We sell ready-to-fly toys to beginners, and need a small camera quadcopter. They fly it indoors and, in calm dry weather, outdoors, and watch the picture on a phone. A fixed 0.3 megapixel view ahead is enough.

Beginners touch walls and furniture, so the rotors need fencing against light contact. They lose sight of which way the aircraft points, so nose and tail must show different colours of light from above. They change the battery without tools, and a broken propeller with one small screwdriver. One hand control on the aircraft must cut all power, even if the electronics have hung.

The 2.4 GHz handset and the charger, for a single lithium cell, are separate products.

We are an injection moulder with a hand assembly line. A tool may have one side slide at most. Assembly is by hand, with screwdrivers and small presses.

| Target | Value |
|---|---|
| Yearly volume | 100,000 |
| Footprint, everything fitted | at most 350 × 350 mm |
| Height, standing | at most 75 mm |
| Mass, ready to fly | at most 145 g |
| Hover on one charge | 0.15 h (9 min) |
| Supply | 3.7 V nominal, about 14 W in hover |
| Full thrust with the cell down to 3.7 V | at least 1.25 times the weight |
| Clearance under the lowest point, on its feet | at least 10 mm |
| Rotor blocked | all motors off within 0.5 s |
| Control range in the open | 100 m |
| Air temperature | 0 to 40 °C |

# The design

**What hovering on 14 W demands**

I budget 120 g. A sum by groups comes nearer 129 g, so I size the lift for that: 32 g a rotor in hover. At equal lift, ideal rotor power falls as the propeller grows, so diameter comes first.

With a 17 mm gap between discs and a guard outside them, 350 mm would admit propellers of about 155 mm. They would save some 12 % of ideal power, but need longer arms and more torque. I take 136 mm, with rotor axes on a 153 mm square. That leaves over 35 mm of the footprint unused.

**Main choices**

| Question | Taken | Rejected, and why |
|---|---|---|
| Drive | 8.5 × 20 mm brushed motor, one gear stage, 136 mm propeller | Direct, 55 mm propeller: 136/55 = 2.5 times the rotor power, so 16 W at the four shafts instead of 6.4 W, which is more than the whole supply. Direct, 136 mm: 3.0 mN m / 0.69 mN m/A = 4.3 A, so 4.3² × 0.6 Ω = 11 W of heat in each motor |
| Airframe | Two shells, arms and gear cups included | Separate arms and pods: four more joints between the rotors and the inertial sensor |
| Bearings | Both bushes in one carrier | One bush in each shell: their alignment would depend on two large mouldings |
| Guards | Four separate pieces | Part of a shell: a broken spoke would cost the owner a shell |

**One rotor drive, from motor to blade**

The teeth are module 0.3, 11 on the pinion and 52 on the wheel: 4.73 to 1 at 9.45 mm centres. The 16 mm wheel clears the cup's wall by just over 0.5 mm.

| Each rotor | Needs | Gets |
|---|---|---|
| Hover | 3.0 mN m at about 5,100 rpm | 1.2 A in the motor |
| Full lift, about 50 g | 4.7 mN m near 6,500 rpm | 1.8 A, the motor's rating |
| Blocked | – | 13.8 mN m at 5 A |

At full lift the motor needs 2.2 V of back-EMF plus 1.8 × 0.6 = 1.1 V, so 3.3 V at its terminals. Blocked, the teeth carry 13.8/7.8 = 1.8 N. Over a 2 mm face that is 1.8/(2 × 0.3 × 0.38), about 8 MPa, against a yield near 60 MPa for acetal. Strike tests must show whether the jolt of a stopped blade asks for a wider wheel.

The shaft runs in two 1.5 mm bushes, 11.6 mm apart between centres. Its 1.49 mm journal is ground, and its thinner knurled ends pass through the bushes freely. Blind bores in wheel and adapter set 0.4 mm of end play without a gauge. Lift passes from the wheel's hub into the lower bush.

The adapter's flat takes the torque and one screw holds the propeller. Either hand fits any rotor, so one or two pips under blade and pod tell them apart.

The motor stands shaft down beside the rotor, and its cap rises 8.4 mm above the arm. The blades pass less than 2 mm over the cap, hence the tall hub.

**A body long enough for battery and boards**

The arms run at 39° to the x axis, so their centrelines meet the body's long axis 14.6 mm ahead of and behind the middle. That leaves room for a 32 × 44.5 mm flight board with the video module ahead of it. The lift of 0.5 N a rotor hardly loads arms 9.8 mm deep: at 70 mm it makes 35 N mm, under 3 MPa where ABS yields near 40. Hard landings are to be drop-tested. Walls are 1.1 and 1.2 mm. Lit windows on top show green at the nose and orange at the tail.

The cell lies in a cradle under the belly, with the camera at its nose. The door swings sideways on two pegs and snaps shut; foam takes up packs of 44 to 46 mm. V-shaped legs put the seam 41.5 mm above the floor.

**Fencing the blades**

Each guard has three spokes and a rim 10 mm outside the blade tips. The rods are 1.6 mm wide and 2.8 mm high, and pass about 8 mm under the tips. They are meant for light touches, not crashes. Each covers only 102° of its disc: through gaps of 130 mm and more between guards, a chair leg reaches the blades. Fencing against furniture is missed until rims bridge those gaps.

With spokes 2.8 mm high throughout, on flat roots of 2 mm, I estimate that about 1.5 N on the rim would lift a spoke into the blades. That is hardly more than the aircraft's weight of 1.3 N, so a beginner who catches it by one rim could break a blade beside the fingers. The spokes therefore deepen to 4.4 mm near the pod, and their roots are 3 mm thick, in slots to match. This makes a spoke about 2.8 times as stiff and costs 1.4 g for all four guards. The rim stays as soft as before, so I count on only twice the force, 3 N. The weight, caught suddenly, pulls with up to 2 × 1.3 = 2.6 N. That margin is thin and only estimated: before release, a test with the rotors running must show that such a catch leaves the spokes clear of the blades.

**Pieces, materials and tools**

All mouldings suit 100,000 sets a year.

| Pieces | Material | Process | Asks of the shape |
|---|---|---|---|
| Shells | ABS | injection moulding | parted near the seam; screws from below |
| Cradle | ABS | injection moulding | one slide, for the camera's face |
| Door, button, caps, bezel | ABS | injection moulding | no slides |
| Drive carrier | PA6-GF30 | injection moulding | pins from both sides form the bush seats |
| Wheel, adapter | acetal | injection moulding | blind bores |
| Propellers, guards, legs | PP | injection moulding | guard's parting climbs with its spokes |
| Lenses | PS | injection moulding | one mould, run in green for the front arms and orange for the rear; turned over for the other hand |
| Rotor shaft | stainless 420 | headed, knurled, hardened, ground | stepped ends |
| Cell pad | foam | die cutting | plain strip |
| Boards | FR4 | etched, reflowed | – |

Motors, pinions, bushes, cell, camera and video modules, switch, connectors and 38 tapping screws are bought.

**Power that the hand can cut**

In hover the four motors take 4 × 2.46 V × 1.2 A = 11.8 W. Camera, lights and logic add 1.5 W, and losses bring it to about 14 W, or 3.9 A at the 3.6 V of a loaded cell. A 650 mAh cell gives 0.65/3.9 = 0.17 h.

Full throttle draws 8 to 9 A, and a blocked rotor briefly about 13 A. The battery plug is therefore a 15 A XT30, with a 15 A fuse behind it. A latching switch under the roof button holds the main transistors on. Released, it removes the supply whatever the controller does. The controller stops all motors when one takes over 3 A for 0.3 s; the blocked motor then absorbs 5² × 0.6 × 0.3 = 4.5 J.

**Wires in the arms**

Two motor wires and two light wires run inside each arm, the motor's through notched ribs, to keyed plugs on the board. Motor leads drop through a duct in the cap. The camera's flat cable rises through the belly to the WiFi module, for the phone's 0.3 megapixel picture. The battery lead passes a notch in the door and hangs in a loop to the tail socket.

**Building and mending it**

1. Fit camera, bezel, pad, cell and door to the cradle; screw it under the lower shell.
2. Build the four drives and lower them into their cups.
3. Screw in the boards, plug in the wires, set the caps.
4. Press the lenses into the upper shell; close it with twelve screws.
5. Press on the button, snap in the legs, slide in and screw the guards, screw on the propellers.

Propellers, guards and legs come off without opening the shells. A propeller takes one small screwdriver, a battery none: its plug and door open by hand.

**Check against the brief**

| Target | Verdict |
|---|---|
| 100,000 a year | moulding suits it, with one slide at most in a tool; cavities and assembly time are to be worked out |
| 350 × 350 mm | met: about 313 mm over the guards |
| 75 mm high | met: 66 mm to the hubs |
| 145 g | not yet shown: 120 to 129 g estimated; to be weighed |
| 0.15 h hover | to be tested; 0.17 h to an empty cell, so 90 % of its charge must be usable; if a cold one gives less, cell and bay must grow |
| 3.7 V, about 14 W | voltage met; power to be tested |
| Thrust 1.25 times weight | to be tested; about 1.4 estimated at 3.7 V |
| 10 mm clearance | met: 12.6 mm under the camera |
| Blocked rotor, 0.5 s | to be tested; set to 0.3 s |
| 100 m control | to be tested |
| 0 to 40 °C | to be tested |

I accept these weak spots: guards that aren't built for crashes, a modest climb on a low cell, unsealed gears, no barometer to hold height, and a battery plug that stands 12 mm out of the tail. Still open, besides the gaps between the guards, are motors that take up to 2.1 A at full throttle against a rating of 1.8 A. The controller must hold them to 1.8 A, which still lifts 4 × 50/129 = 1.55 times the weight.

design.py (build123d, millimetres) builds the pieces and their assembly, and ends with product, the parts list, where each made piece names the folder of its shop programs. Its other words: bodies: what moves as one, the first standing still; joins: how the copies of a body hold; joints: a tree, each at 0 in the pose drawn; after: joints that move first; holds_by: the pair that keeps a setting, or hand, or load; stops: copies that meet at the end of a range; couples: gears, screws, belts and cables; cables: drawn only; order: each copy with the way it comes from, and how far; show: about six seconds of the product at work; limbs: a latch, tab or flap that bends as part of its piece; yearly: how many are made in a year; spec: the ratings, loads, sizes and flows of such a product; drives: what moves each axis; tools: tool points with their payload; balances: it walks, flies, swims or balances. Part 1 of 2:

FILE: design.py
"""Camera quadcopter: two moulded shells, four geared rotors with guards, loop legs, lit arms and a WiFi camera.

The nose points to -y. Heights are measured from the seam between the shells. Places on an arm are (u, v) from its
rotor axis: u outward along the arm, v toward the nose on a front arm and toward the tail on a rear one.
"""
import math
from functools import cache

from build123d import *


# Layout
ROTOR_XY = 76.5  # rotor axes from the middle, both ways
ARM_ANGLE = 39  # arm from x
DRIVE_ANGLE = 34  # line from motor to rotor, from x
GUARD_ANGLE = 48  # middle spoke from x
ARMS = {"front left": (1, -1), "front right": (-1, -1), "rear right": (-1, 1), "rear left": (1, 1)}
BLADE_ANGLES = (41, -37.5, 48.5, -53.5)

# Shells
WALL, ROOF = 1.1, 1.2  # lower and upper shell
RIB = 1.1
DRAFT, FINE_DRAFT = 1.0, 0.6  # on ribs, bosses and hidden walls; in holes and on slender posts
SEAM_GROOVE = 0.25
LIP_H, LIP_INSET, LIP_PLAY = 0.8, 0.58, 0.05  # the lower rim's tongue stands in a rebate of the upper rim
LEAD_IN = 0.4  # on the shaft tubes, under the roof's holes and on the guards' roots
GLUE_GAP = 0.08  # a side
EDGE_R = 0.4
ARM_TOP, ARM_DEPTH = 5.0, 4.8
CREASE, ROOF_FALL = 11.6, 7  # height of the roof's crease, and its fall to each side in degrees
BELLY_DEPTH = 9.3
UPPER_LEAN, LOWER_LEAN = 3.5, 1.5  # side walls
NOSE_Y = 33.5  # nose and tail from the middle
ARM_OUTLINE = [(-81, -9.1, 0.8), (-9.5, -6.7, 14), (2, -12, 7), (14.6, -0.6, 2.2), (11.4, 5.6, 14), (6.4, 10.9, 3.5), (-14, 8.6, 30),
               (-72.6, 9.1), (-73.9, 10.3), (-81, 10.5, 0.8)]  # u, v, corner radius
STEP_OUTLINE = [(-72.6, -12.4), (-63.4, 2.8), (-66.8, 13), (20, 13), (20, -15)]  # where the arm lies lower than the centre
FACET_WAYS, FACET_FROM, FACET_FALL = (-48, 35), 3.2, 6  # the two slopes on a pod's tip; they leave 0.9 of roof over the guard's slot
WINDOW = [(-59, -4.4, 1.4), (-25.8, -3.7, 1.6), (-20, 5.2, 1.4), (-52.8, 5.4, 1.6)]
WINDOW_BEVEL, WINDOW_SINK, WINDOW_LIP = 0.8, 0.6, 1.6  # width and depth of the bevel; thickness of the rim
CUP_R, CUP_END_R, CUP_DEPTH, CUP_EDGE_R, CUP_DRAFT = 9.65, 5.6, 15.3, 1.5, 0.85
CUP_HOLE_D = 2.4  # the end of the motor's shaft runs free in it
BUTTON_W, BUTTON_L, BUTTON_PLAY = 4.8, 11.6, 0.3
BUTTON_UNDER, BUTTON_GRIP, BUTTON_SOCKET = 8.5, 2, 2.95  # its underside; depth and width of its socket on the switch's stem
PIPS = {"clockwise": 1, "anticlockwise": 2}  # pips under each blade and under its pod tell the hands apart
PIP_D, PIP_H, CUP_PIP_U, CUP_PIP_PITCH = 1.2, 0.3, 4, 3

# Screws and bosses
SCREW_D, SCREW_L, PILOT_D, CLEAR_D, HEAD_BORE_D = 1.7, 6, 1.2, 1.9, 3.5
SMALL_SCREW_D, SMALL_PILOT_D, SMALL_CLEAR_D, BOARD_SCREW_L, SMALL_SCREW_L = 1.4, 1.1, 1.6, 4, 5
BOSS_D, COLUMN_D = 3.5, 5.7
SCREW_SEAT_Z = -2.4  # under the heads of the shell screws
PILOT_TOP_Z = 4.2
ROOT_SCREW = (-70.5, 1)
SPIGOT = 1.0  # the root boss enters its column by this much
ARM_RIBS_U, ARM_RIB_TOP = (-33, -41, -49), -0.9
WIRE_V, WIRE_Z, WIRE_NOTCH = -5, -2.1, 2.0

# Vents in the belly: air enters under the WiFi module and leaves beside the flight board
VENT_W, NOSE_VENT_Y, NOSE_VENT_L, NOSE_VENT_PITCH = 1.4, -29.3, 4.4, 3
SIDE_VENT_X, SIDE_VENT_Y, SIDE_VENT_L, SIDE_VENT_PITCH = 16.1, 3, 6, 8

# Drive
MODULE, PINION_TEETH, GEAR_TEETH, SHIFT, PRESSURE_ANGLE, BACKLASH = 0.3, 11, 52, 0.35, 20, 0.04
RATIO = GEAR_TEETH / PINION_TEETH
CENTRES = MODULE * (PINION_TEETH + GEAR_TEETH) / 2
PINION_D, PINION_L, PINION_BORE, PINION_Z = 4.05, 3.0, 0.98, -13.6
GEAR_D = MODULE * (GEAR_TEETH + 2 - 2 * SHIFT)
GEAR_FACE, GEAR_Z, GEAR_WEB, GEAR_RIM_R = 2.0, -13.3, 0.9, 6.4
GEAR_HUB_D, GEAR_HUB_UNDER, GEAR_HOLE_D, GEAR_HOLE_R = 3.6, 0.2, 2.8, 4.3
MOTOR_D, MOTOR_L, MOTOR_SHAFT_D, MOTOR_SHAFT_L, MOTOR_Z = 8.5, 20, 1.0, 5, -9.7  # 8520 coreless motor, front face at MOTOR_Z
JOURNAL_D, JOURNAL_BORE = 1.49, 1.46  # ground to run in the bushes; gear and adapter centre on it
KNURL_D, KNURL_L, KNURL_BORE, SHAFT_POINT = 1.3, 3.5, 1.24, 0.15  # the knurls' crests rise to 1.4, and pass the bushes freely
BUSH_BORE, BUSH_D, BUSH_L = 1.505, 4, 2  # sintered bush 1.5 H7 x 4 x 2
BUSH_SEAT_D, BUSH_GRIP_D = 4.05, 3.96  # its seat, and between the seat's crush ribs
TUBE_D, TUBE_BORE, TUBE_END = 5.6, 2.4, 6.8  # the shaft tube reaches as far above the seam as below
END_PLAY = 0.4  # the shaft's length and the floors of two blind bores set it within 0.3
SHAFT_Z, SHAFT_L = -12.6, 26
DECK_R, DECK_T, DECK_HOLE_D, DECK_HOLE_V = 8.7, 1.2, 3.2, 5.7
SLEEVE_R, SLEEVE_BORE, SLEEVE_TOP, SLEEVE_FOOT, MOTOR_STOP_T, MOTOR_STOP_HOLE = 5.4, 8.4, 2.7, -3.0, 0.8, 5.4
EAR_U, EAR_V, EAR_R = -16.9, 4.2, 1.75  # the carrier's ears, along the drive
DOWEL_D, DOWEL_PLAY, TONGUE_L, TONGUE_W = 1.4, 0.05, 4.4, 2.4  # the dowel stands between the ears; the tongue lies on a ledge in the pod's nose
LUG_ANGLE, LUG_W, LUG_H = 60, 0.95, 0.9  # two lugs on the sleeve clock the cap by its slots
ADAPTER_D, ADAPTER_TOP, ADAPTER_FLAT, ADAPTER_FLAT_Z, ADAPTER_WEB, COLLAR_D, COLLAR_T = 3.6, 19.4, 1.4, 14.6, 1.1, 5.2, 0.9

# Motor cap
CAP_R, CAP_TOP, CAP_WALL, CAP_FLANGE_R, CAP_EDGE = 5.4, 13.4, 1.1, 6.4, 0.35
CAP_FLANGE_W = 12.5  # across two flats that keep the flange off the arm's wall
CAP_RIB_D, CAP_RIB_R, CAP_SLOT_W, CAP_SLOT_TOP = 2.6, 4.8, 1.1, 11.6
DUCT_D, DUCT_BORE, DUCT_R = 4.4, 2.6, 4.3  # the motor's leads run down inside it

# Propeller
HUB_Z, HUB_TOP = TUBE_END + COLLAR_T, 24.5
HUB_STEM_D, HUB_D, HUB_TOP_D, HUB_BAND = 5.8, 6.8, 5.2, (17.3, 20.3)
HUB_FLOOR, HUB_MOUTH_D = 1.2, 3.0
HUB_GAP, HUB_PLAY = 0.2, 0.06  # over the adapter's collar, and round its post
BLADE_CAMBER, BLADE_TAIL, BLADE_BEVEL = 0.05, 0.3, 0.05  # camber over chord; the trailing edge, and the share of the chord that tapers to it
BLADE_WALL = 0.7  # as thin as PP fills, ahead of that taper
AEROFOIL = [(0, 0, 0), (0, 0, 0.75), (1 / 6, 2 / 3, 1.2), (1 / 2, 2, 1.1)]  # poles of a round-nosed section: shares of chord, camber and thickness
BLADE = [  # radius; leading edge across and high; trailing edge across and high; thickness
    (2.4, 1.5, 19.7, -1.6, 18.2, 1.7), (5.5, 3.0, 20.1, -3.4, 17.1, 1.6), (10, 4.6, 20.6, -5.8, 16.0, 1.4), (15, 5.5, 21.0, -7.5, 15.4, 1.3),
    (21, 6.0, 21.3, -8.8, 15.4, 1.2), (28, 6.1, 21.4, -9.4, 15.9, 1.15), (36, 6.1, 21.4, -9.0, 17.0, 1.1), (44, 5.8, 21.3, -7.8, 18.1, 1.05),
    (52, 5.2, 21.2, -6.2, 19.2, 1.0), (59, 4.5, 21.1, -4.7, 19.9, 1.0), (64, 3.6, 21.1, -3.6, 20.3, 0.95), (66.8, 2.3, 21.0, -2.9, 20.5, 0.95),
    (68, 0.6, 20.9, -2.0, 20.6, 0.9)]

# Guard
GUARD_R, GUARD_Z, GUARD_SAG, SPOKE_ANGLE = 79, 21.7, 6, 51  # the rim's ends lie lower than its middle
ROD_W, ROD_H, SPOKE_H = 1.6, 2.8, 4.4  # the spokes deepen toward the pod
ROOT_W, ROOT_H, ROOT_BLEND, ROOT_PLAY = 2.6, 3.0, 1.5, 0.1  # the spokes flare into a flat root, which fills a slot across the pod's nose
ROOT_NOSE_R, ROOT_SIDE_R = 13.9, 11.4  # its front edge, at the middle spoke and at the side spokes
SPOKE_KNEE, SPOKE_RISE = 14.8, 10  # level as far as the knee, then rising by so many degrees
SPOKE_BEND_R, CORNER_R = 70, 10
KEEL_R, KEEL_D, KEEL_Z = 11.4, 3.1, -2.6  # a boss under the root takes the guard's screw from below
GUARD_SEAT_R, GUARD_SEAT_D, GUARD_SEAT_Z = 10.6, 4.8, -3.8  # the pad under that screw's head
HOLD_DOWN_R, HOLD_DOWN_L = 4, 10  # a rib under the roof, over the root's inner end

# Leg
LEG_TOPS_U, LEG_V = (-60.2, -20), 0.5
FOOT_U, FOOT_Z, FOOT_R = -44.2, -32.4, 8.2  # centre and radius of the bend that it stands on
LEG_T, LEG_W = 1.8, 3.2
LEG_PEGS_U, PEG_U, PEG_V, PEG_SLIT, PEG_PLAY = (-60.2, -21.5), 2.8, 3.0, 1.0, 0.06  # split pegs
SOCKET_TOP, BARB, BARB_H, LEG_COLLAR_W, LEG_COLLAR_T = -1.6, 0.4, 1.3, 4.2, 1.6
SEAM_Z = FOOT_R + LEG_T / 2 - FOOT_Z  # the seam above the floor

# Lights
LENS_Z, LENS_T = ARM_TOP - WINDOW_LIP, 0.9
LENS_GRIP = 0.03  # a side, in its fence
LENS_GATE_FLAT = 0.6  # off its inner tip, under the window's rim: room for the gate's vestige
LENS_POSTS_V = (4.6, -3.3, 4.6)  # a post on each of the arm's ribs holds the lens up
STRIP_U, STRIP_V, STRIP_Z, STRIP_T, STRIP_W = -40, 0.6, -0.2, 0.8, 5.6  # light board
STRIP_ENDS, STRIP_R, STRIP_SCREW_X, STRIP_PAD = (-17.8, 15.4), 0.8, 12.6, (-16.3, 1.4)

# Flight board and WiFi module
BOARD_W, BOARD_FRONT, BOARD_REAR, BOARD_T, BOARD_TOP, BOARD_R = 32, -13, 31.5, 1.0, -1.9, 2
BOARD_HOLES = [(x, y) for y in (-10.2, 28.7) for x in (-13.2, 13.2)]
ARM_SOCKET_X, ARM_SOCKET_Y = 13.2, {-1: 0.5, 1: 20}  # for a front and a rear motor
LIGHT_SOCKET = {-1: (13.2, -5.6, 0), 1: (8.9, 28.3, 90)}  # x, y and turn, for a front and a rear light board
BT_PITCH, BT_L, BT_W, BT_H, BT_PIN_D, BT_HOLE_D, BT_PLUG_TOP = 2.8, 6.4, 3.4, 5.0, 1.0, 1.1, 7.0  # BT2.0, 2 poles
XT_PITCH, XT_W, XT_H, XT_BACK, XT_MOUTH, XT_PINS_Y = 5, 9.9, 5.2, 4.1, 13.1, 20.2  # XT30, 2 poles, side entry
XT_ANCHORS, XT_PLUG_W, XT_PLUG_IN, XT_PLUG_OUT = [(-5.5, 10), (5.5, 10)], 10.2, 6, 12
BOARD_SLIDE = 1.3  # the board goes down so far forward of its place, and slides its socket into the tail
ZH_PITCH, ZH_END, ZH_W, ZH_H, ZH_OFFSET, ZH_PIN_D, ZH_HOLE_D, ZH_PLUG_TOP = 1.5, 1.5, 3.5, 4.5, 0.45, 0.5, 0.73, 5.6  # JST ZH, 2 and 3 poles
CAMERA_SOCKET, AERIAL_PAD = (6.6, -10), (-13.9, 5.9)
SWITCH_W, SWITCH_BODY_H, SWITCH_STEM, SWITCH_PITCH, SWITCH_ROWS, SWITCH_HOLE_D = 7, 7.2, 3, 2.54, 5, 0.9  # latching push switch 7 x 7
SWITCH_ON, SWITCH_OFF, SWITCH_PRESSED = 10.5, 12, 9.5  # top of its stem above the board
WIFI_W, WIFI_L, WIFI_T, WIFI_Y, WIFI_SCREW_X = 24, 15, 0.8, -22, 9.6
FLEX_SOCKET_Y, FLEX_TURN_Y = -15.6, -13.75  # the camera's flat cable rises between module and board

# Battery cradle and door
CELL_L, CELL_W, CELL_T = 45, 25, 8.5  # a pouch of 43 with its protection board
PAD_W, PAD_H, PAD_T, PAD_SQUEEZE = 18, 6.5, 5, 1.5  # foam holds a pack of 44 to 46 against the door
CRADLE_X, CRADLE_FRONT, CRADLE_REAR, CRADLE_DEPTH, CRADLE_WALL = 14.1, -21, 33, 19.7, 1.1
CRADLE_SCREW, CRADLE_BOSS_TOP, THUMB_R = (20.4, 24.6), -3.8, 7
HINGE, HINGE_PEG_D, HINGE_HOLE_D, KNUCKLE_R, DOOR_T, DOOR_GAP, DOOR_SWING = (15.6, 34.9), 1.6, 1.8, 1.7, 2.8, 0.2, 150
CATCH_Y, CATCH_H, LATCH_T, LATCH_Z, LATCH_LIFT = 11.6, 1.75, 2.3, (-19.6, -12.0), 5.1
SHIELD_X, SHIELD_Y = -19, -1  # a fin ahead of the latch's tab keeps knocks off it
CELL_Y = CRADLE_REAR + DOOR_GAP - CELL_L / 2
BULKHEAD_Y = CELL_Y - CELL_L / 2 - PAD_T + PAD_SQUEEZE  # between the bay and the camera's well

# Camera
CAMERA_Z, CAMERA_FACE_Y, CAMERA_BOX_X = -21.5, -26, 8.8
BEZEL_R, BEZEL_T, BEZEL_STEPS, BEZEL_STEP = 7.4, 1.8, (6.5, 5.6, 4.6, 3.7, 2.7), 0.4
APERTURE_R, GLASS_R, GLASS_SEAT = 1.7, 1.55, 1.0
BEZEL_SPIGOT_D, BEZEL_SPIGOT_L, BARREL_D, BARREL_SEAT, BARREL_L, SENSOR_W, SENSOR_T = 10.4, 3.6, 8, 1.15, 4, 8, 2.4
SENSOR_Y, SENSOR_PLAY = CAMERA_FACE_Y + BARREL_SEAT + BARREL_L + SENSOR_T, 0.03  # back of the sensor block; a side in its saddle
FLEX_Y = SENSOR_Y - 0.4

UP = (Align.CENTER, Align.CENTER, Align.MIN)
DOWN = (Align.CENTER, Align.CENTER, Align.MAX)


def tan(degrees):
    return math.tan(math.radians(degrees))


def polar(r, degrees):
    return r * math.cos(math.radians(degrees)), r * math.sin(math.radians(degrees))


def outline(corners, z, inset=0.0):
    """A closed wire at height z through corners (x, y, radius), moved inward by inset."""
    points = [Vector(c[0], c[1], z) for c in corners]
    sense = math.copysign(1, sum(a.X * b.Y - b.X * a.Y for a, b in zip(points, points[1:] + points[:1])))
    bends = []
    for k, point in enumerate(points):
        a, b = (point - points[k - 1]).normalized(), (points[(k + 1) % len(points)] - point).normalized()
        turn = math.atan2(a.cross(b).Z, a.dot(b)) * sense
        point += Vector(0, 0, sense).cross(a + b) * (inset / (1 + a.dot(b)))
        r = max(corners[k][2] - math.copysign(1, turn) * inset, 0.2) if len(corners[k]) > 2 else 0
        reach = r * math.tan(abs(turn) / 2)
        bends.append((point - a * reach, point + (b - a).normalized() * (r / math.cos(turn / 2) - r), point + b * reach) if r else (point,))
    edges = []
    for bend, following in zip(bends, bends[1:] + bends[:1]):
        edges += [Edge.make_three_point_arc(*bend)] if len(bend) > 1 else []
        edges.append(Edge.make_line(bend[-1], following[0]))
    return Wire(edges)


def prism(corners, *levels):
    """A solid on that outline through levels (z, inset)."""
    return Solid.make_loft([outline(corners, *level) for level in levels], ruled=True)


def drafted(corners, root, end, draft=DRAFT, inset=0.0):
    """A rib or pocket that has the outline at its end, and grows toward its root."""
    return prism(corners, (root, inset - abs(end - root) * tan(draft)), (end, inset))


def pin(at, d, root, end, draft=DRAFT):
    """A boss or cored hole that is d across at its end, and grows toward its root."""
    height, plane = abs(end - root), Plane((*at, root), z_dir=(0, 0, end - root))
    return Solid.make_cone(d / 2 + height * tan(draft), d / 2, height, plane) if draft else Solid.make_cylinder(d / 2, height, plane)


def oblong(x0, x1, y0, y1, *radius):
    return [(x0, y0, *radius), (x1, y0, *radius), (x1, y1, *radius), (x0, y1, *radius)]


def pear(r, end_r, z):
    """The outline round a circle on the rotor axis and a smaller one on the motor axis."""
    touch = math.degrees(math.acos((end_r - r) / CENTRES))
    big = [Vector(*polar(r, a), z) for a in (-touch, 0, touch)]
    small = [Vector(*polar(end_r, a), z) - Vector(CENTRES, 0) for a in (touch, 180, -touch)]
    return Wire([Edge.make_three_point_arc(*big), Edge.make_line(big[2], small[0]), Edge.make_three_point_arc(*small), Edge.make_line(small[2], big[0])])


ON_ARM, ON_DRIVE, ON_GUARD = (Pos(ROTOR_XY, ROTOR_XY) * Rot(0, 0, a) for a in (ARM_ANGLE, DRIVE_ANGLE, GUARD_ANGLE))
EARS = [(EAR_U, -EAR_V), (EAR_U, EAR_V)]
STRIP_SCREWS = [(STRIP_U + x, STRIP_V) for x in (-STRIP_SCREW_X, STRIP_SCREW_X)]
WIFI_SCREWS = [(x, WIFI_Y) for x in (-WIFI_SCREW_X, WIFI_SCREW_X)]
CRADLE_SCREWS = [(sx * CRADLE_SCREW[0], sy * CRADLE_SCREW[1]) for sx, sy in ARMS.values()]


def pole_row(poles, pitch):
    return [((k - (poles - 1) / 2) * pitch, 0) for k in range(poles)]


def fourfold(frame, *solids):
    """Features of the rear left arm, mirrored onto all four."""
    rear = [copy for s in solids for copy in (frame * s, (frame * s).mirror(Plane.YZ))]
    return rear + [s.mirror(Plane.XZ) for s in rear]


def frame_outline():
    quarter = [(*tuple((ON_ARM * Pos(u, v)).position)[:2], *r) for u, v, *r in ARM_OUTLINE]
    rear = quarter + [(0, NOSE_Y)] + [(-x, y, *r) for x, y, *r in quarter[::-1]]
    return rear + [(-x, -y, *r) for x, y, *r in rear]


def top_edges(shape):
    """Where a shape's upward faces meet its side walls."""
    sides = {e for f in shape.faces() if 0 < f.normal_at().Z < 0.2 for e in f.edges()}
    return [e for f in shape.faces() if f.normal_at().Z > 0.9 for e in f.edges() if e in sides]


def half_body(arm_height, centre_height, fall, lean, depth):
    """One half of the airframe above the seam; with a depth, the surface that far under its skin."""
    top = centre_height + 1
    foot = [(-1, depth - tan(lean))] if depth else [(0, SEAM_GROOVE), (SEAM_GROOVE, SEAM_GROOVE * tan(lean))]
    block = prism(frame_outline(), *foot, (top, depth + top * tan(lean)))
    with BuildPart() as centre:
        add(block)
        for side in (-1, 1) if fall else (0,):
            split(bisect_by=Plane((0, 0, centre_height - depth), z_dir=(side * tan(fall), 0, 1)), keep=Keep.BOTTOM)
        split(bisect_by=Plane.XY.offset(arm_height / 2), keep=Keep.TOP)
        add(fourfold(ON_ARM, prism(STEP_OUTLINE, (0, arm_height * tan(lean) - depth), (top, (arm_height - top) * tan(lean) - depth))), mode=Mode.SUBTRACT)
        if not depth:
            fillet(top_edges(centre), EDGE_R)
    with BuildPart() as body:
        add(block)
        split(bisect_by=Plane.XY.offset(arm_height - depth), keep=Keep.BOTTOM)
        if not depth:
            fillet(top_edges(body), EDGE_R)
        for way in FACET_WAYS:
            slope = Rot(0, 0, way) * Pos(FACET_FROM, 0, arm_height - depth) * Rot(0, FACET_FALL, 0)
            add(fourfold(ON_ARM, slope * Solid.make_box(16, 36, 6, Plane((-1, -18, 0)))), mode=Mode.SUBTRACT)
        add(centre.part)
    return body.part


@cache
def upper_body(depth=0.0):
    return half_body(ARM_TOP, CREASE, ROOF_FALL, UPPER_LEAN, depth)


@cache
def lower_body(depth=0.0):
    grow = (CUP_DEPTH - DECK_T) * tan(CUP_DRAFT)
    r, end_r = CUP_R - depth, CUP_END_R - depth
    cup = Solid.make_loft([pear(r, end_r, depth - CUP_DEPTH), pear(r + grow, end_r + grow, -DECK_T)], ruled=True)
    cup = cup.fillet(CUP_EDGE_R - depth, cup.faces().sort_by(Axis.Z)[0].edges())
    with BuildPart() as body:
        add(half_body(ARM_DEPTH, BELLY_DEPTH, 0, LOWER_LEAN, depth).mirror(Plane.XY))
        add(fourfold(ON_DRIVE, cup))
    return body.part


def window_cuts():
    return fourfold(ON_ARM, prism(WINDOW, (ARM_TOP + 0.1, -0.1), (ARM_TOP - WINDOW_SINK, WINDOW_BEVEL), (LENS_Z, WINDOW_BEVEL + 0.02)))


def guard_slot(root, end):
    """The fan-shaped slot across a pod's nose."""
    apex, (x, y) = -(ROOT_W / 2 + ROOT_PLAY) / math.sin(math.radians(SPOKE_ANGLE)), polar(20, SPOKE_ANGLE)
    return drafted([(apex, 0), (apex + x, -y), (18, -y), (18, y), (apex + x, y)], root, end, 3)


def upper_notches():
    """The guards' slots."""
    return fourfold(ON_GUARD, guard_slot(-1, ROOT_H + ROOT_PLAY))


def rim_rebate():
    """Takes the lower shell's tongue."""
    top = LIP_H + 0.1
    return drafted(frame_outline(), -1, top, inset=LIP_INSET - LIP_PLAY + 0.02) - drafted(frame_outline(), top, -1, inset=ROOF + 0.2)


def cap_posts(play, root, end, draft, edge=0.0):
    """Body, six ribs and wire duct of a motor cap."""
    circles = [((0, 0), 2 * CAP_R), ((-DUCT_R, 0), DUCT_D)] + [(polar(CAP_RIB_R, 30 + 60 * k), CAP_RIB_D) for k in range(6)]
    posts = [pin(at, d + 2 * play, root, end, draft) for at, d in circles]
    body, *others = [post.chamfer(edge, None, post.faces().sort_by(Axis.Z)[-1].edges()) if edge else post for post in posts]
    return body.fuse(*others)


def button_outline(grow):
    return oblong(-BUTTON_W / 2 - grow, BUTTON_W / 2 + grow, -BUTTON_L / 2 - grow, BUTTON_L / 2 + grow, 0.7 + grow)


def make_upper_shell():
    ceiling, sunk = ARM_TOP - ROOF, ARM_TOP - ROOF / 2
    with BuildPart() as fittings:
        add(fourfold(ON_DRIVE, *(pin(ear, BOSS_D, sunk, 0) for ear in EARS)))
        add(fourfold(ON_DRIVE, drafted(oblong(EAR_U - 1.1, EAR_U + 1.1, EAR_V, EAR_V + 3.4), sunk, 0.4)))
        add(fourfold(ON_DRIVE, drafted(oblong(EAR_U - ROOF / 2, EAR_U + ROOF / 2, -EAR_V - 5, -EAR_V), sunk, 0.4)))
        add(fourfold(ON_ARM, pin(ROOT_SCREW, BOSS_D, CREASE, -SPIGOT)))
        foot = LENS_Z - LENS_T
        fence = prism(WINDOW, (sunk, -ROOF - 0.05), (foot, -ROOF)) - prism(WINDOW, (LENS_Z, 0), (foot + 0.3, 0), (foot, -0.2))
        add(fourfold(ON_ARM, fence))
        add(fourfold(ON_GUARD, drafted(oblong(HOLD_DOWN_R, HOLD_DOWN_R + RIB, -HOLD_DOWN_L / 2, HOLD_DOWN_L / 2), sunk, ROOT_H + ROOT_PLAY)))
        add(upper_body(ROOF / 2), mode=Mode.INTERSECT)
    with BuildPart() as shell:
        add(upper_body())
        add(upper_body(ROOF), mode=Mode.SUBTRACT)
        add(fittings.part)
        add(rim_rebate(), mode=Mode.SUBTRACT)
        add(window_cuts() + upper_notches(), mode=Mode.SUBTRACT)
        for levels in ((ceiling - 0.5, ARM_TOP + 1, 0), (ceiling - 0.1, ceiling + LEAD_IN, 30)):  # holes for cap and shaft tube, and their lead-ins
            add(fourfold(ON_DRIVE, Pos(-CENTRES, 0) * cap_posts(0.22, *levels), pin((0, 0), TUBE_D + 0.4, *levels)), mode=Mode.SUBTRACT)
        add(prism(button_outline(BUTTON_PLAY), (BUTTON_UNDER, 0), (CREASE + 1, 0)), mode=Mode.SUBTRACT)
        add(fourfold(ON_DRIVE, *(pin(ear, PILOT_D, 0, PILOT_TOP_Z, FINE_DRAFT) for ear in EARS)), mode=Mode.SUBTRACT)
        add(fourfold(ON_ARM, pin(ROOT_SCREW, PILOT_D, -SPIGOT, PILOT_TOP_Z + 2.5, FINE_DRAFT)), mode=Mode.SUBTRACT)
    return shell.part


def lower_bores():
    """What is cored from below: screw wells, leg sockets, the cradle's pilot holes and the battery socket's window."""
    wells = fourfold(ON_DRIVE, *(pin(ear, HEAD_BORE_D, -ARM_DEPTH - 0.2, SCREW_SEAT_Z) for ear in EARS))
    wells += fourfold(ON_ARM, pin(ROOT_SCREW, HEAD_BORE_D, -BELLY_DEPTH - 0.2, SCREW_SEAT_Z))
    x, y = PEG_U / 2 + PEG_PLAY, PEG_V / 2 + PEG_PLAY
    socket = prism(oblong(-x, x, -y, y), (-ARM_DEPTH - 0.1, -0.4), (0.4 - ARM_DEPTH, -0.03), (SOCKET_TOP, 0))
    sockets = fourfold(ON_ARM, *(Pos(u, LEG_V) * socket for u in LEG_PEGS_U))
    half = XT_PLUG_W / 2 + 0.2
    window = drafted(oblong(-half, half, NOSE_Y - WALL - 0.4, NOSE_Y + 1.5), -BELLY_DEPTH - 0.2, BOARD_TOP - BOARD_T + 0.2)
    return wells + sockets + [window] + [pin(at, PILOT_D, -BELLY_DEPTH - 0.2, CRADLE_BOSS_TOP + 0.2, FINE_DRAFT) for at in CRADLE_SCREWS]


def keel_notches():
    """The guards' keels slide into these."""
    half = KEEL_D / 2 + ROOT_PLAY
    return fourfold(ON_GUARD, drafted(oblong(KEEL_R - half, KEEL_R + 5, -half, half, half - 0.1), 1, KEEL_Z))


def cup_pips():
    pips = {hand: [ON_DRIVE * pin((CUP_PIP_U, v), PIP_D, 0.1 - CUP_DEPTH, -CUP_DEPTH - PIP_H, 10) for v, _ in pole_row(n, CUP_PIP_PITCH)] for hand, n in PIPS.items()}
    rear = pips["anticlockwise"] + [pip.mirror(Plane.YZ) for pip in pips["clockwise"]]
    return rear + [pip.rotate(Axis.Z, 180) for pip in rear]


def make_lower_shell():
    floor, belly = WALL / 2 - ARM_DEPTH, WALL / 2 - BELLY_DEPTH
    socket_u, socket_v = PEG_U / 2 + PEG_PLAY + RIB, PEG_V / 2 + PEG_PLAY + RIB
    posts = [(at, BOARD_TOP - BOARD_T) for at in BOARD_HOLES] + [(at, BOARD_TOP - WIFI_T) for at in WIFI_SCREWS]
    with BuildPart() as fittings:
        add(fourfold(ON_DRIVE, *(pin(ear, COLUMN_D, floor, -DECK_T) for ear in EARS)))
        add(fourfold(ON_DRIVE, drafted(oblong(EAR_U - 1.9, EAR_U + 1.9, -EAR_V - 5, -EAR_V), floor, -DECK_T - 0.3)))
        add(fourfold(ON_ARM, pin(ROOT_SCREW, COLUMN_D + 0.3, belly, 0)))
        add(fourfold(ON_ARM, *(drafted(oblong(u - socket_u, u + socket_u, LEG_V - socket_v, LEG_V + socket_v, 1), floor, SOCKET_TOP) for u in LEG_PEGS_U)))
        add(fourfold(ON_ARM, *(pin(at, BOSS_D, floor, STRIP_Z) for at in STRIP_SCREWS)))
        add(fourfold(ON_DRIVE, drafted(oblong(EAR_U - 0.9, EAR_U + 0.9, -EAR_V, EAR_V), floor, -DECK_T), pin((EAR_U, 0), DOWEL_D, -DECK_T, -0.3, 0),
                     pin((EAR_U, 0), DOWEL_D - 0.4, -0.3, 0.1, 26)))
        for u in ARM_RIBS_U:
            rib = drafted(oblong(u - RIB / 2, u + RIB / 2, -10, 10), floor, ARM_RIB_TOP)
            add(fourfold(ON_ARM, rib - drafted(oblong(u - 1, u + 1, WIRE_V - WIRE_NOTCH / 2, WIRE_V + WIRE_NOTCH / 2), 0, WIRE_Z - 0.6)))
        add(fourfold(ON_DRIVE, drafted(oblong(CUP_R - 0.5, 14, -RIB / 2, RIB / 2), floor, -DECK_T)))  # ledge for the carrier's tongue
        add([pin(at, BOSS_D, belly, top) for at, top in posts] + [pin(at, BOSS_D, belly, CRADLE_BOSS_TOP) for at in CRADLE_SCREWS])
        add(lower_body(WALL / 2), mode=Mode.INTERSECT)
        add(fourfold(ON_ARM, *(pin((u, v), RIB - 0.15, ARM_RIB_TOP, LENS_Z - LENS_T) for u, v in zip(ARM_RIBS_U, LENS_POSTS_V))))
    with BuildPart() as shell:
        add(lower_body())
        add(drafted(frame_outline(), 0, LIP_H, inset=LIP_INSET + 0.02).cut(*fourfold(ON_GUARD, guard_slot(LIP_H + 1, -1))))
        add(fourfold(ON_GUARD, pin((GUARD_SEAT_R, 0), GUARD_SEAT_D, KEEL_Z + 0.6, GUARD_SEAT_Z)) + cup_pips())
        add(lower_body(WALL), mode=Mode.SUBTRACT)
        add(fittings.part)
        add(lower_bores() + keel_notches(), mode=Mode.SUBTRACT)
        add(fourfold(ON_GUARD, pin((KEEL_R, 0), SMALL_CLEAR_D, GUARD_SEAT_Z, 0, 0)), mode=Mode.SUBTRACT)
        add(fourfold(ON_DRIVE, pin((-CENTRES, 0), CUP_HOLE_D, -CUP_DEPTH, 2 * WALL - CUP_DEPTH, 0)), mode=Mode.SUBTRACT)
        add(fourfold(ON_DRIVE, *(pin(ear, CLEAR_D, SCREW_SEAT_Z, 0, 0) for ear in EARS)), mode=Mode.SUBTRACT)
        add(fourfold(ON_ARM, pin(ROOT_SCREW, CLEAR_D, SCREW_SEAT_Z, 0, 0).fuse(pin(ROOT_SCREW, BOSS_D + 0.2, 0.5, -SPIGOT, 3))), mode=Mode.SUBTRACT)
        add(fourfold(ON_ARM, *(pin(at, SMALL_PILOT_D - 0.05, 0, STRIP_Z + STRIP_T - BOARD_SCREW_L - 0.6, FINE_DRAFT) for at in STRIP_SCREWS)), mode=Mode.SUBTRACT)
        add([pin(at, SMALL_PILOT_D - 0.05, 0, BOARD_TOP - BOARD_SCREW_L - 0.7, FINE_DRAFT) for at, _ in posts], mode=Mode.SUBTRACT)
        with BuildSketch(Plane.XY.offset(-BELLY_DEPTH)):
            with Locations((0, FLEX_Y)):
                SlotOverall(SENSOR_W + 1, 2)  # for the camera's flat cable
            with Locations(HINGE):
                Circle(HINGE_HOLE_D / 2)
            with Locations((0, NOSE_VENT_Y)), GridLocations(NOSE_VENT_PITCH, 0, 5, 1):
                SlotOverall(NOSE_VENT_L, VENT_W, rotation=90)
            with Locations((0, SIDE_VENT_Y)), GridLocations(2 * SIDE_VENT_X, SIDE_VENT_PITCH, 2, 3):
                SlotOverall(SIDE_VENT_L, VENT_W, rotation=90)
        extrude(amount=WALL, mode=Mode.SUBTRACT)
    return shell.part


def make_power_button():
    """Pressed on the switch's stem from outside; it lies flush with the roof while the aircraft is on."""
    stem_top, half = BOARD_TOP + SWITCH_ON, BUTTON_W / 2
    square = lambda width: oblong(-width / 2, width / 2, -width / 2, width / 2)
    with BuildPart() as button:
        add(prism(button_outline(0), (BUTTON_UNDER, 0), (CREASE + 1, 0.06)))
        for side in (-1, 1):
            split(bisect_by=Plane((0, 0, CREASE), z_dir=(side * tan(ROOF_FALL), 0, 1)), keep=Keep.BOTTOM)
        add(drafted(square(BUTTON_SOCKET + 2 * WALL), BUTTON_UNDER, stem_top - BUTTON_GRIP, 0))  # socket and hollows
        add(prism(square(BUTTON_SOCKET), (stem_top - BUTTON_GRIP, 0), (stem_top, 0)), mode=Mode.SUBTRACT)
        add(drafted(square(SWITCH_STEM - 1.2), stem_top, CREASE - 1.3), mode=Mode.SUBTRACT)
        for side in (-1, 1):
            add(drafted(oblong(WALL - half, half - WALL, side * (half + 0.1), side * (BUTTON_L / 2 - WALL)), BUTTON_UNDER, CREASE - 1.3), mode=Mode.SUBTRACT)
    return button.part


def cap_slots():
    return [Rot(0, 0, a) * drafted(oblong(3, 7.5, -CAP_SLOT_W / 2, CAP_SLOT_W / 2), SLEEVE_TOP - 1, CAP_SLOT_TOP, FINE_DRAFT) for a in range(-120, 121, 60)]


def make_motor_cap():
    with BuildPart() as cap:
        add(cap_posts(0, SLEEVE_TOP, CAP_TOP, FINE_DRAFT, CAP_EDGE))
        with Locations((0, 0, CAP_TOP)):
            Cone(0.5, 0.8, 0.15, align=DOWN, mode=Mode.SUBTRACT)  # dimple
        with BuildSketch(Plane.XY.offset(SLEEVE_TOP)):  # flange, trapped under the roof
            Circle(CAP_FLANGE_R)
            Rectangle(3 * CAP_FLANGE_R, CAP_FLANGE_W, mode=Mode.INTERSECT)
        extrude(amount=ARM_TOP - ROOF - SLEEVE_TOP)
        add(pin((0, 0), 2 * (CAP_R - CAP_WALL), SLEEVE_TOP, CAP_TOP - CAP_WALL, FINE_DRAFT), mode=Mode.SUBTRACT)
        add(pin((-DUCT_R, 0), DUCT_BORE, SLEEVE_TOP, CAP_TOP - CAP_WALL, FINE_DRAFT), mode=Mode.SUBTRACT)
        for a in (-90, 90):  # stops over the motor's rim
            add(Rot(0, 0, a) * drafted(oblong(MOTOR_D / 2 - 0.8, CAP_R - 0.6, -RIB / 2, RIB / 2), CAP_TOP - CAP_WALL, MOTOR_Z + MOTOR_L + 0.3))
        add(cap_slots(), mode=Mode.SUBTRACT)
    return cap.part


def motor_bore():
    """Drafted, with four straight crush ribs that grip the can."""
    ribs = [Pos(-CENTRES, 0) * Rot(0, 0, a) * drafted(oblong(SLEEVE_BORE / 2, SLEEVE_R, -0.4, 0.4), MOTOR_Z - 1, SLEEVE_TOP - 0.6, 0) for a in range(45, 360, 90)]
    return pin((-CENTRES, 0), MOTOR_D + 0.1, SLEEVE_TOP + 1, MOTOR_Z, FINE_DRAFT).cut(*ribs)


def make_drive_carrier():
    """Holds motor and rotor shaft at their centre distance."""
    motor, stop_z = (-CENTRES, 0), MOTOR_Z - MOTOR_STOP_T
    with BuildPart() as carrier:
        with BuildSketch(Plane.XY.offset(-DECK_T)):
            add(Face(pear(DECK_R, SLEEVE_R + 0.1, 0)))
            with Locations((EAR_U, 0)):
                SlotCenterToCenter(2 * EAR_V, 2 * EAR_R, rotation=90)
            with Locations(((EAR_U - CENTRES) / 2, 0)):
                Rectangle(-EAR_U - CENTRES, 2 * EAR_V)
            with Locations((DECK_R, 0)):
                SlotOverall(TONGUE_L, TONGUE_W)
            with Locations((-1, -DECK_HOLE_V), (-1, DECK_HOLE_V)):
                Circle(DECK_HOLE_D / 2, mode=Mode.SUBTRACT)
        extrude(amount=DECK_T)
        add([pin((0, 0), TUBE_D, 0, TUBE_END, FINE_DRAFT), pin((0, 0), TUBE_D, -DECK_T, -TUBE_END, FINE_DRAFT)])
        chamfer(carrier.edges().group_by(Axis.Z)[-1], LEAD_IN)
        add([pin(motor, 2 * SLEEVE_R, 0, SLEEVE_TOP), pin(motor, 2 * SLEEVE_R - 0.1, -DECK_T, SLEEVE_FOOT)])
        add(pin(motor, 2 * SLEEVE_R - 0.3, -DECK_T, stop_z, FINE_DRAFT) & drafted(oblong(1.6 - CENTRES, 0, -6, 6), 0, stop_z - 1))  # saddle with the motor's stop
        add(drafted(oblong(-CENTRES + 4, 0, -RIB / 2, RIB / 2), -DECK_T, 0.6 - TUBE_END))
        add(drafted(oblong(0, DECK_R - 1, -RIB / 2, RIB / 2), -DECK_T, SLEEVE_FOOT))
        lug = drafted(oblong(SLEEVE_R - 0.85, SLEEVE_R - 0.03, -LUG_W / 2, LUG_W / 2), SLEEVE_TOP, SLEEVE_TOP + LUG_H, 0)
        add([Pos(motor) * Rot(0, 0, a) * lug for a in (-LUG_ANGLE, LUG_ANGLE)])
        add(motor_bore(), mode=Mode.SUBTRACT)
        with Locations((*motor, SLEEVE_TOP)):
            Cone(SLEEVE_BORE / 2 - 0.05, SLEEVE_BORE / 2 + 0.35, 1.4, align=DOWN, mode=Mode.SUBTRACT)  # lead-in
        add(pin(motor, MOTOR_STOP_HOLE, MOTOR_Z, stop_z, 0), mode=Mode.SUBTRACT)
        add(drafted(oblong(-CENTRES - 6, -CENTRES - 3, -1.1, 1.1), SLEEVE_TOP + 1, 0), mode=Mode.SUBTRACT)  # the leads' way out
        with BuildSketch(Plane.XZ) as bore:
            seat, waist = TUBE_END - BUSH_L, -DECK_T / 2
            half = [(TUBE_BORE / 2 + 0.1, seat), (BUSH_SEAT_D / 2, seat), (BUSH_SEAT_D / 2, TUBE_END - 0.3), (BUSH_SEAT_D / 2 + 0.15, TUBE_END), (0, TUBE_END)]
            Polygon(*[(r, -z) for r, z in half[::-1]], (TUBE_BORE / 2, waist), *half, align=None)
        revolve(bore.sketch, Axis.Z, mode=Mode.SUBTRACT)
        rib = oblong(BUSH_GRIP_D / 2, BUSH_SEAT_D / 2 + 0.2, -0.2, 0.2)
        add([Rot(0, 0, a) * drafted(rib, s * seat, s * (TUBE_END - 0.4), 0) for a in range(30, 360, 60) for s in (-1, 1)])
        with Locations(*EARS):
            Hole(CLEAR_D / 2, DECK_T)
        with Locations((EAR_U, 0)):
            Hole(DOWEL_D / 2 + DOWEL_PLAY, DECK_T)
    return carrier.part


def tooth_outline(teeth, shift, tip_d):
    """Involute teeth, the first on +x."""
    pitch_r, alpha = MODULE * teeth / 2, math.radians(PRESSURE_ANGLE)
    base_r, root_r = pitch_r * math.cos(alpha), pitch_r - MODULE * (1.25 - shift)
    involute = lambda a: math.tan(a) - a
    thickness = MODULE * (math.pi / 2 + 2 * shift * math.tan(alpha)) - BACKLASH
    half = lambda r: math.degrees(thickness / 2 / pitch_r + involute(alpha) - involute(math.acos(min(base_r / r, 1))))
    radii = (root_r, (root_r + tip_d / 2) / 2, tip_d / 2)
    edges = []
    for k in range(teeth):
        rise, fall = ([polar(r, 360 * k / teeth + side * half(r)) for r in radii] for side in (-1, 1))
        edges += [Edge.make_three_point_arc(*rise), Edge.make_line(rise[2], fall[2]), Edge.make_three_point_arc(*fall[::-1]),
                  Edge.make_line(fall[0], polar(root_r, 360 * (k + 1) / teeth - half(root_r)))]
    return Face(Wire(edges))


def shaft_seat(floor, mouth):
    """The blind bore of gear and adapter: the journal centres it, the knurl drives it, and the shaft's end stops on its floor."""
    way, step = math.copysign(1, mouth - floor), KNURL_L - 0.5
    grip, pilot, depth = KNURL_BORE / 2, JOURNAL_BORE / 2, abs(mouth - floor)
    section = [(0, 0), (grip, 0), (grip, step), (pilot, step + 0.3), (pilot, depth - 0.3), (pilot + 0.2, depth), (0, depth)]
    return Solid.revolve(Face(Wire.make_polygon([(r, 0, floor + way * z) for r, z in section])), 360, Axis.Z)


def make_main_gear():
    recess, hub_top = (GEAR_FACE - GEAR_WEB) / 2, -TUBE_END - END_PLAY - GEAR_Z
    with BuildPart() as gear:
        extrude(tooth_outline(GEAR_TEETH, -SHIFT, GEAR_D), GEAR_FACE)
        add([pin((0, 0), 2 * GEAR_RIM_R, 0, recess, 5), pin((0, 0), 2 * GEAR_RIM_R, GEAR_FACE, GEAR_FACE - recess, 5)], mode=Mode.SUBTRACT)
        add([pin((0, 0), GEAR_HUB_D, GEAR_FACE / 2, hub_top), pin((0, 0), GEAR_HUB_D, GEAR_FACE / 2, -GEAR_HUB_UNDER)])
        with PolarLocations(GEAR_HOLE_R, 4):
            Hole(GEAR_HOLE_D / 2)
        add(shaft_seat(SHAFT_Z - GEAR_Z, hub_top), mode=Mode.SUBTRACT)
    return gear.part


def shaft_section(d):
    """Half section (r, z) of the rotor shaft with a body of diameter d."""
    seat = KNURL_D / 2
    end = [(0, 0), (seat - SHAFT_POINT, 0), (seat, SHAFT_POINT), (seat, KNURL_L), (d / 2, KNURL_L + (d / 2 - seat) / tan(20))]
    return end + [(r, SHAFT_L - z) for r, z in end[::-1]]


def make_rotor_shaft():
    """Hardened; its ground journal lies between two thinner, knurled ends."""
    with BuildPart() as shaft:
        with BuildSketch(Plane.XZ) as section:
            Polygon(*shaft_section(JOURNAL_D), align=None)
        revolve(section.sketch, Axis.Z)
    return shaft.part


def adapter_post(play, top):
    """The round post with a flat that drives the propeller."""
    post = pin((0, 0), ADAPTER_D + 2 * play, HUB_Z, top, FINE_DRAFT)
    return post - drafted(oblong(-3, 3, ADAPTER_FLAT + play, 4), top + 1, ADAPTER_FLAT_Z + 4 * play, FINE_DRAFT).moved(Pos(0, 0.05))


def make_propeller_adapter():
    with BuildPart() as adapter:
        with Locations((0, 0, TUBE_END)):
            Cylinder(COLLAR_D / 2, COLLAR_T, align=UP)
        add(adapter_post(0, ADAPTER_TOP))
        add(shaft_seat(SHAFT_Z + SHAFT_L, TUBE_END), mode=Mode.SUBTRACT)
        add(pin((0, 0), SMALL_PILOT_D, ADAPTER_TOP, SHAFT_Z + SHAFT_L + ADAPTER_WEB, 0), mode=Mode.SUBTRACT)
    return adapter.part


def blade_point(row, along, camber, height=0.0):
    """A point at that share of a section's chord, raised by a share of its camber and a height."""
    r, lead_y, lead_z, trail_y, trail_z, _ = row
    return Vector(r, lead_y + (trail_y - lead_y) * along, lead_z + (trail_z - lead_z) * along + camber * BLADE_CAMBER * (lead_y - trail_y) + height)


def blade_section(row):
    poles = [(along, camber, share * row[-1] / 2) for along, camber, share in AEROFOIL] + [(1 - BLADE_BEVEL, 4 * BLADE_BEVEL, BLADE_WALL / 2)]
    back, face = (Edge.make_bezier(*(blade_point(row, along, camber, side * half) for along, camber, half in poles)) for side in (1, -1))
    tail = [back @ 1, blade_point(row, 1, 0, BLADE_TAIL / 2), blade_point(row, 1, 0, -BLADE_TAIL / 2), face @ 1]
    return Wire([back, *(Edge.make_line(a, b) for a, b in zip(tail, tail[1:])), face])


@cache
def blade_body():
    return Solid.make_loft([blade_section(row) for row in BLADE])


def propeller_body(pips):
    """Of the anticlockwise hand, with so many pips under each blade."""
    foot, seat = HUB_Z + HUB_GAP, ADAPTER_TOP + HUB_FLOOR
    crowns = [(blade_point(row, 0.5, 1), row[-1] / 2) for row in BLADE[2:2 + pips]]
    blade = blade_body().fuse(*(pin((at.X, at.Y), PIP_D, at.Z, at.Z - half - PIP_H, 10) for at, half in crowns))
    with BuildPart() as propeller:
        with BuildSketch(Plane.XZ) as hub:
            Polygon((0, foot), (HUB_STEM_D / 2 - 0.1, foot), (HUB_STEM_D / 2 + 0.05, HUB_BAND[0] - 2), (HUB_D / 2, HUB_BAND[0]), (HUB_D / 2, HUB_BAND[1]),
                    (HUB_D / 2 - 0.25, HUB_BAND[1] + 1.8), (HUB_TOP_D / 2, HUB_TOP), (0, HUB_TOP), align=None)
            fillet(hub.vertices().group_by(Axis.Y)[-1].sort_by(Axis.X)[-1], 0.6)
        revolve(hub.sketch, Axis.Z)
        add([blade, blade.rotate(Axis.Z, 180)])
        add([adapter_post(HUB_PLAY, ADAPTER_TOP), pin((0, 0), HUB_MOUTH_D, HUB_TOP, seat)], mode=Mode.SUBTRACT)
        with Locations((0, 0, foot)):
            Cone(ADAPTER_D / 2 + 0.4, ADAPTER_D / 2, 0.5, align=UP, mode=Mode.SUBTRACT)
        Hole(SMALL_CLEAR_D / 2, HUB_TOP)
    return propeller.part


def make_propeller_ccw():
    return propeller_body(PIPS["anticlockwise"])


def make_propeller_cw():
    with BuildPart() as propeller:
        add(propeller_body(PIPS["clockwise"]).mirror(Plane.YZ))
    return propeller.part


def spoke_z(r):
    return ROOT_H / 2 + max(r - SPOKE_KNEE, 0) * tan(SPOKE_RISE)


def guard_paths():
    """Stations (point, direction, height of the rod) up the middle spoke's bend, round the corner from a side spoke, and along the rim."""
    rise = Vector(1, 0, tan(SPOKE_RISE))
    start, end = Vector(SPOKE_BEND_R, 0, spoke_z(SPOKE_BEND_R)), Vector(GUARD_R - 0.2, 0, GUARD_Z - 0.4)
    knee = Edge.make_bezier(start, start + rise * (0.6 * (GUARD_R - SPOKE_BEND_R)), end)
    middle = [(knee @ (k / 6), knee % (k / 6), ROD_H - 1.1 * (k / 6) ** 2) for k in range(7)]
    sweep = math.degrees(math.asin(CORNER_R / (GUARD_R - CORNER_R)))
    half = SPOKE_ANGLE - sweep
    rim_slope = 2 * GUARD_SAG / (GUARD_R * math.radians(half))
    rim = [(Vector(*polar(GUARD_R, half * t), GUARD_Z - GUARD_SAG * t * t), Vector(*polar(1, half * t - 90), rim_slope * t), ROD_H) for t in (k / 8 for k in range(8, -9, -1))]
    r = math.sqrt((GUARD_R - CORNER_R) ** 2 - CORNER_R ** 2)
    length = CORNER_R * math.radians(90 + sweep)
    heights = Edge.make_spline([(0, spoke_z(r)), (length, GUARD_Z - GUARD_SAG)], [(1, rise.Z), (1, rim_slope)])
    corner = []
    for t in (k / 8 for k in range(9)):
        turn = (90 + sweep) * t
        point, way = Vector(r, -CORNER_R, (heights @ t).Y) + Vector(*polar(CORNER_R, 90 - turn)), Vector(*polar(1, -turn), (heights % t).Y / (heights % t).X)
        corner.append((point.rotate(Axis.Z, SPOKE_ANGLE), way.rotate(Axis.Z, SPOKE_ANGLE), ROD_H))
    return middle, corner, rim


def rod_section(point, way, height, width=ROD_W):
    across = Vector(0, 0, 1).cross(way).normalized()
    return Plane(point, across, way) * outline(oblong(-width / 2, width / 2, -height / 2, height / 2, 0.65), 0)


def spoke(angle, last):
    """Wide at the knee, deepest just outside it, then straight up to the station where it bends."""
    way = Vector(*polar(1, angle))
    root = rod_section(way * SPOKE_KNEE + Vector(0, 0, spoke_z(SPOKE_KNEE)), way, ROOT_H, ROOT_W)
    return Solid.make_loft([root, rod_section(way * (SPOKE_KNEE + 5) + Vector(0, 0, spoke_z(SPOKE_KNEE + 5)), last[1], SPOKE_H), rod_section(*last)], ruled=True)


def root_outline():
    """A fan between the side spokes, with a blended stub for each spoke."""
    half = ROOT_W / 2
    on_side = lambda r, across, *radius: (*tuple(Vector(r, across).rotate(Axis.Z, SPOKE_ANGLE))[:2], *radius)
    side = [(SPOKE_KNEE, half), (ROOT_NOSE_R, half, ROOT_BLEND), on_side(ROOT_SIDE_R, -half, ROOT_BLEND), on_side(SPOKE_KNEE, -half), on_side(SPOKE_KNEE, half), on_side(0, half)]
    return side + [(x, -y, *r) for x, y, *r in side[::-1]]

def make_guard():
    """Slides into the pod's nose from outside until its root cradles the shaft tube; one screw from below holds it."""
    middle, corner, rim = guard_paths()
    side = [spoke(SPOKE_ANGLE, corner[0]), Solid.make_loft([rod_section(*station) for station in corner])]
    with BuildPart() as guard:
        extrude(Face(outline(root_outline(), 0)), ROOT_H, dir=(0, 0, 1))
        add(pin((0, 0), TUBE_D + 0.4, -1, ROOT_H, 0).fuse(pin((0, 0), TUBE_D + 0.4, ROOT_H, ROOT_H - LEAD_IN, 45)), mode=Mode.SUBTRACT)
        add(pin((KEEL_R, 0), KEEL_D, 0, KEEL_Z))
        add(pin((KEEL_R, 0), SMALL_PILOT_D - 0.05, KEEL_Z, ROOT_H, FINE_DRAFT), mode=Mode.SUBTRACT)
        add([spoke(0, middle[0]), Solid.make_loft([rod_section(*station) for station in middle])])
        add(side + [s.mirror(Plane.XZ) for s in side])
        add(Solid.make_loft([rod_section(*station) for station in rim]))
    return guard.part


def make_leg():
    collar_z, foot = -ARM_DEPTH - LEG_COLLAR_T, Vector(FOOT_U, 0, FOOT_Z)
    tops = [Vector(u, 0, collar_z + 0.6) for u in LEG_TOPS_U]
    touch = [foot + (top - foot).normalized().rotate(Axis.Y, side * math.degrees(math.acos(FOOT_R / (top - foot).length))) * FOOT_R for top, side in zip(tops, (-1, 1))]
    with BuildPart() as leg:
        with BuildLine() as path:
            Line(tops[0], touch[0])
            ThreePointArc(touch[0], foot - Vector(0, 0, FOOT_R), touch[1])
            Line(touch[1], tops[1])
        with BuildSketch(Plane(tops[0], (0, 1, 0), touch[0] - tops[0])):
            RectangleRounded(LEG_W, LEG_T, 0.75)
        sweep(path=path.wire())
        for top, peg in zip(LEG_TOPS_U, LEG_PEGS_U):
            half = LEG_COLLAR_W / 2
            add(drafted(oblong(peg - half, top + half, -half, half, 1.2), -ARM_DEPTH, collar_z, 0))
        with BuildSketch(Plane.XZ):  # two barbed prongs a peg, with a steep ramp so that a firm pull frees them
            slit, side, neck = PEG_SLIT / 2, PEG_U / 2, SOCKET_TOP + 0.02
            prong = [(slit, -ARM_DEPTH), (side, -ARM_DEPTH), (side, neck), (side + BARB, neck + BARB * tan(30)), (side - 0.1, neck + BARB_H), (slit, neck + BARB_H)]
            for peg in LEG_PEGS_U:
                Polygon(*((peg + u, z) for u, z in prong), align=None)
                Polygon(*((peg - u, z) for u, z in prong[::-1]), align=None)
        extrude(amount=PEG_V / 2, both=True)
    return leg.part


def make_light_lens():
    """Pressed into the fence under a window; turned over, it fits the arms of the other hand."""
    with BuildPart() as lens:
        extrude(Face(outline(WINDOW, 0, -LENS_GRIP)), LENS_T / 2, both=True)
        split(bisect_by=Plane.YZ.offset(lens.part.bounding_box().min.X + LENS_GATE_FLAT))
    return lens.part


def cradle_body(depth=0.0):
    """Battery bay and camera well; with a depth, the surface that far under the skin."""
    top, floor, keel = -BELLY_DEPTH + bool(depth), depth - CRADLE_DEPTH, CAMERA_Z - BEZEL_R - 1
    face, rear = CAMERA_FACE_Y - (0 if depth else 1), CRADLE_REAR + (4 if depth else DOOR_GAP)
    side = [(CRADLE_X, rear), (CRADLE_X, CRADLE_FRONT, 2), (CAMERA_BOX_X, CRADLE_FRONT, 0.5), (CAMERA_BOX_X, face)]
    inset = lambda z: depth + (-BELLY_DEPTH - z) * tan(DRAFT)
    with BuildPart() as body:
        with BuildSketch(Plane.XZ.offset(-face)):
            with Locations((0, CAMERA_Z)):
                Circle(BEZEL_R - depth)
            Polygon((depth - BEZEL_R, CAMERA_Z), (BEZEL_R - depth, CAMERA_Z), (BEZEL_R - depth + 0.2, floor + 0.5), (depth - BEZEL_R - 0.2, floor + 0.5), align=None)
        extrude(amount=face - BULKHEAD_Y - 1)
        add(prism(oblong(-CRADLE_X, CRADLE_X, face, BULKHEAD_Y), (floor + 0.5, inset(floor + 0.5)), (keel, inset(keel))), mode=Mode.INTERSECT)
        add(prism(side + [(-x, y, *r) for x, y, *r in side[::-1]], (top, inset(top)), (floor, inset(floor))))
        if not depth:
            split(bisect_by=Plane.XZ.offset(-CAMERA_FACE_Y), keep=Keep.BOTTOM)
    return body.part


def doorway():
    return drafted(oblong(-25, 25, CRADLE_REAR, CRADLE_REAR + 10), 1 - BELLY_DEPTH, CRADLE_WALL - CRADLE_DEPTH)


def bezel_hole():
    return Solid.make_cylinder(BEZEL_SPIGOT_D / 2 + GLUE_GAP, CRADLE_WALL + 0.6, Plane((0, CAMERA_FACE_Y, CAMERA_Z), z_dir=(0, 1, 0)))


def make_battery_cradle():
    """The cell slides in from the tail; the camera sits in the well at the nose. Behind the camera."""
    floor, lug, notch = CRADLE_WALL - CRADLE_DEPTH, KNUCKLE_R + 0.9, SENSOR_W / 2 + SENSOR_PLAY
    with BuildPart() as fittings:
        add(drafted(oblong(-CRADLE_X, CRADLE_X, BULKHEAD_Y - RIB, BULKHEAD_Y), floor - 0.3, -BELLY_DEPTH - 1, FINE_DRAFT))
        add(drafted(oblong(-BEZEL_R, BEZEL_R, SENSOR_Y - RIB - 0.4, SENSOR_Y - 0.4), CAMERA_Z - BEZEL_R, CAMERA_Z + 2))  # saddle
        add(drafted(oblong(-notch, notch, SENSOR_Y - 3, SENSOR_Y + 0.5), CAMERA_Z + 3, CAMERA_Z - notch, FINE_DRAFT), mode=Mode.SUBTRACT)
        add(cradle_body(CRADLE_WALL / 2), mode=Mode.INTERSECT)
    with BuildPart() as cradle:
        add(cradle_body())
        with BuildSketch(Plane.XY.offset(-BELLY_DEPTH)):
            for x, y in CRADLE_SCREWS:
                SlotCenterPoint(((x + math.copysign(CRADLE_X - 2, x)) / 2, y if y > 0 else (y + CRADLE_FRONT + 2) / 2), (x, y), BOSS_D + 0.8)
        extrude(amount=-CRADLE_WALL)
        add(drafted(oblong(-CRADLE_X - CATCH_H + 0.15, 0.5 - CRADLE_X, CATCH_Y + 0.1, CATCH_Y + 1.4), -BELLY_DEPTH, floor))  # catch
        add(drafted(oblong(SHIELD_X, 0.5 - CRADLE_X, SHIELD_Y - RIB / 2, SHIELD_Y + RIB / 2), -BELLY_DEPTH, floor))
        add([cradle_body(CRADLE_WALL), doorway()], mode=Mode.SUBTRACT)
        add(fittings.part)
        with BuildSketch(Plane.XY.offset(-CRADLE_DEPTH)):  # hinge lug
            add(Face(outline([(CRADLE_X - 5, CRADLE_REAR), (HINGE[0] + lug, CRADLE_REAR, 1.5), (HINGE[0] + lug, HINGE[1] + lug, 2), (HINGE[0] - lug, HINGE[1] + lug, 2)], 0)))
            with Locations(HINGE):
                Circle(HINGE_HOLE_D / 2, mode=Mode.SUBTRACT)
        extrude(amount=CRADLE_WALL, dir=(0, 0, 1))
        with Locations((0, CRADLE_REAR, floor)):  # a thumb draws the cell out here
            Hole(THUMB_R, CRADLE_WALL)
        add(bezel_hole(), mode=Mode.SUBTRACT)
        with Locations(*((*at, -BELLY_DEPTH) for at in CRADLE_SCREWS)):
            Hole(CLEAR_D / 2, CRADLE_WALL)
    return cradle.part


def make_cell_pad():
    """Self-adhesive foam on the bulkhead."""
    with BuildPart() as pad:
        Box(PAD_W, PAD_H, PAD_T, align=UP)
    return pad.part


DOOR_BOTTOM, DOOR_TOP = CRADLE_WALL - CRADLE_DEPTH, -BELLY_DEPTH - DOOR_GAP
DOOR_PARTING = sum(LATCH_Z) / 2
LATCH_X = -CRADLE_X - CATCH_H - 0.15 - HINGE[0]  # inner face of the latch arm, from the hinge


def make_battery_door():
    """Swings sideways on two pegs until it lies against a leg; a latch arm snaps 1.5 deep behind the cradle's catch."""
    inner, outer, catch = -KNUCKLE_R, DOOR_T - KNUCKLE_R, CATCH_Y - 0.08 - HINGE[1]
    waisted = lambda corners, low, high: prism(corners, (low, (DOOR_PARTING - low) * tan(FINE_DRAFT)), (DOOR_PARTING, 0), (high, (high - DOOR_PARTING) * tan(FINE_DRAFT)))
    back, hook = LATCH_X - LATCH_T, LATCH_X + CATCH_H + 0.05
    latch = [(back, outer - 0.1), (back, catch - 2.9), (back + 0.9, catch - 3.2), (hook, catch - 0.6),
             (hook, catch), (LATCH_X, catch), (LATCH_X, inner - 0.8), (LATCH_X + 0.9, inner + 0.1), (LATCH_X + 0.9, outer - 0.1)]
    with BuildPart() as door:
        add(waisted(oblong(back - 0.1, -0.3, inner, outer), LATCH_Z[0], DOOR_TOP))
        add(drafted(oblong(CRADLE_X - 5.5 - HINGE[0], 1, -3, 3), LATCH_Z[0] - 1, DOOR_BOTTOM + DOOR_GAP, 3), mode=Mode.SUBTRACT)  # room for the hinge lug
        add([pin((0, 0), 2 * KNUCKLE_R - 0.3, DOOR_PARTING, DOOR_BOTTOM), pin((0, 0), 2 * KNUCKLE_R - 0.3 - 2 * tan(DRAFT) * (DOOR_TOP + DOOR_BOTTOM - 2 * DOOR_PARTING), DOOR_PARTING, DOOR_TOP)])
        add([pin((0, 0), HINGE_PEG_D, DOOR_BOTTOM, -CRADLE_DEPTH, 0), pin((0, 0), HINGE_PEG_D, DOOR_TOP, WALL - BELLY_DEPTH, 0)])
        add(waisted(latch, *LATCH_Z))
        add(drafted(oblong(-2.4 - HINGE[0], 2.4 - HINGE[0], -3, 3), DOOR_TOP + 1, DOOR_TOP - 3.1, 3), mode=Mode.SUBTRACT)  # notch for the cell's lead
    return door.part
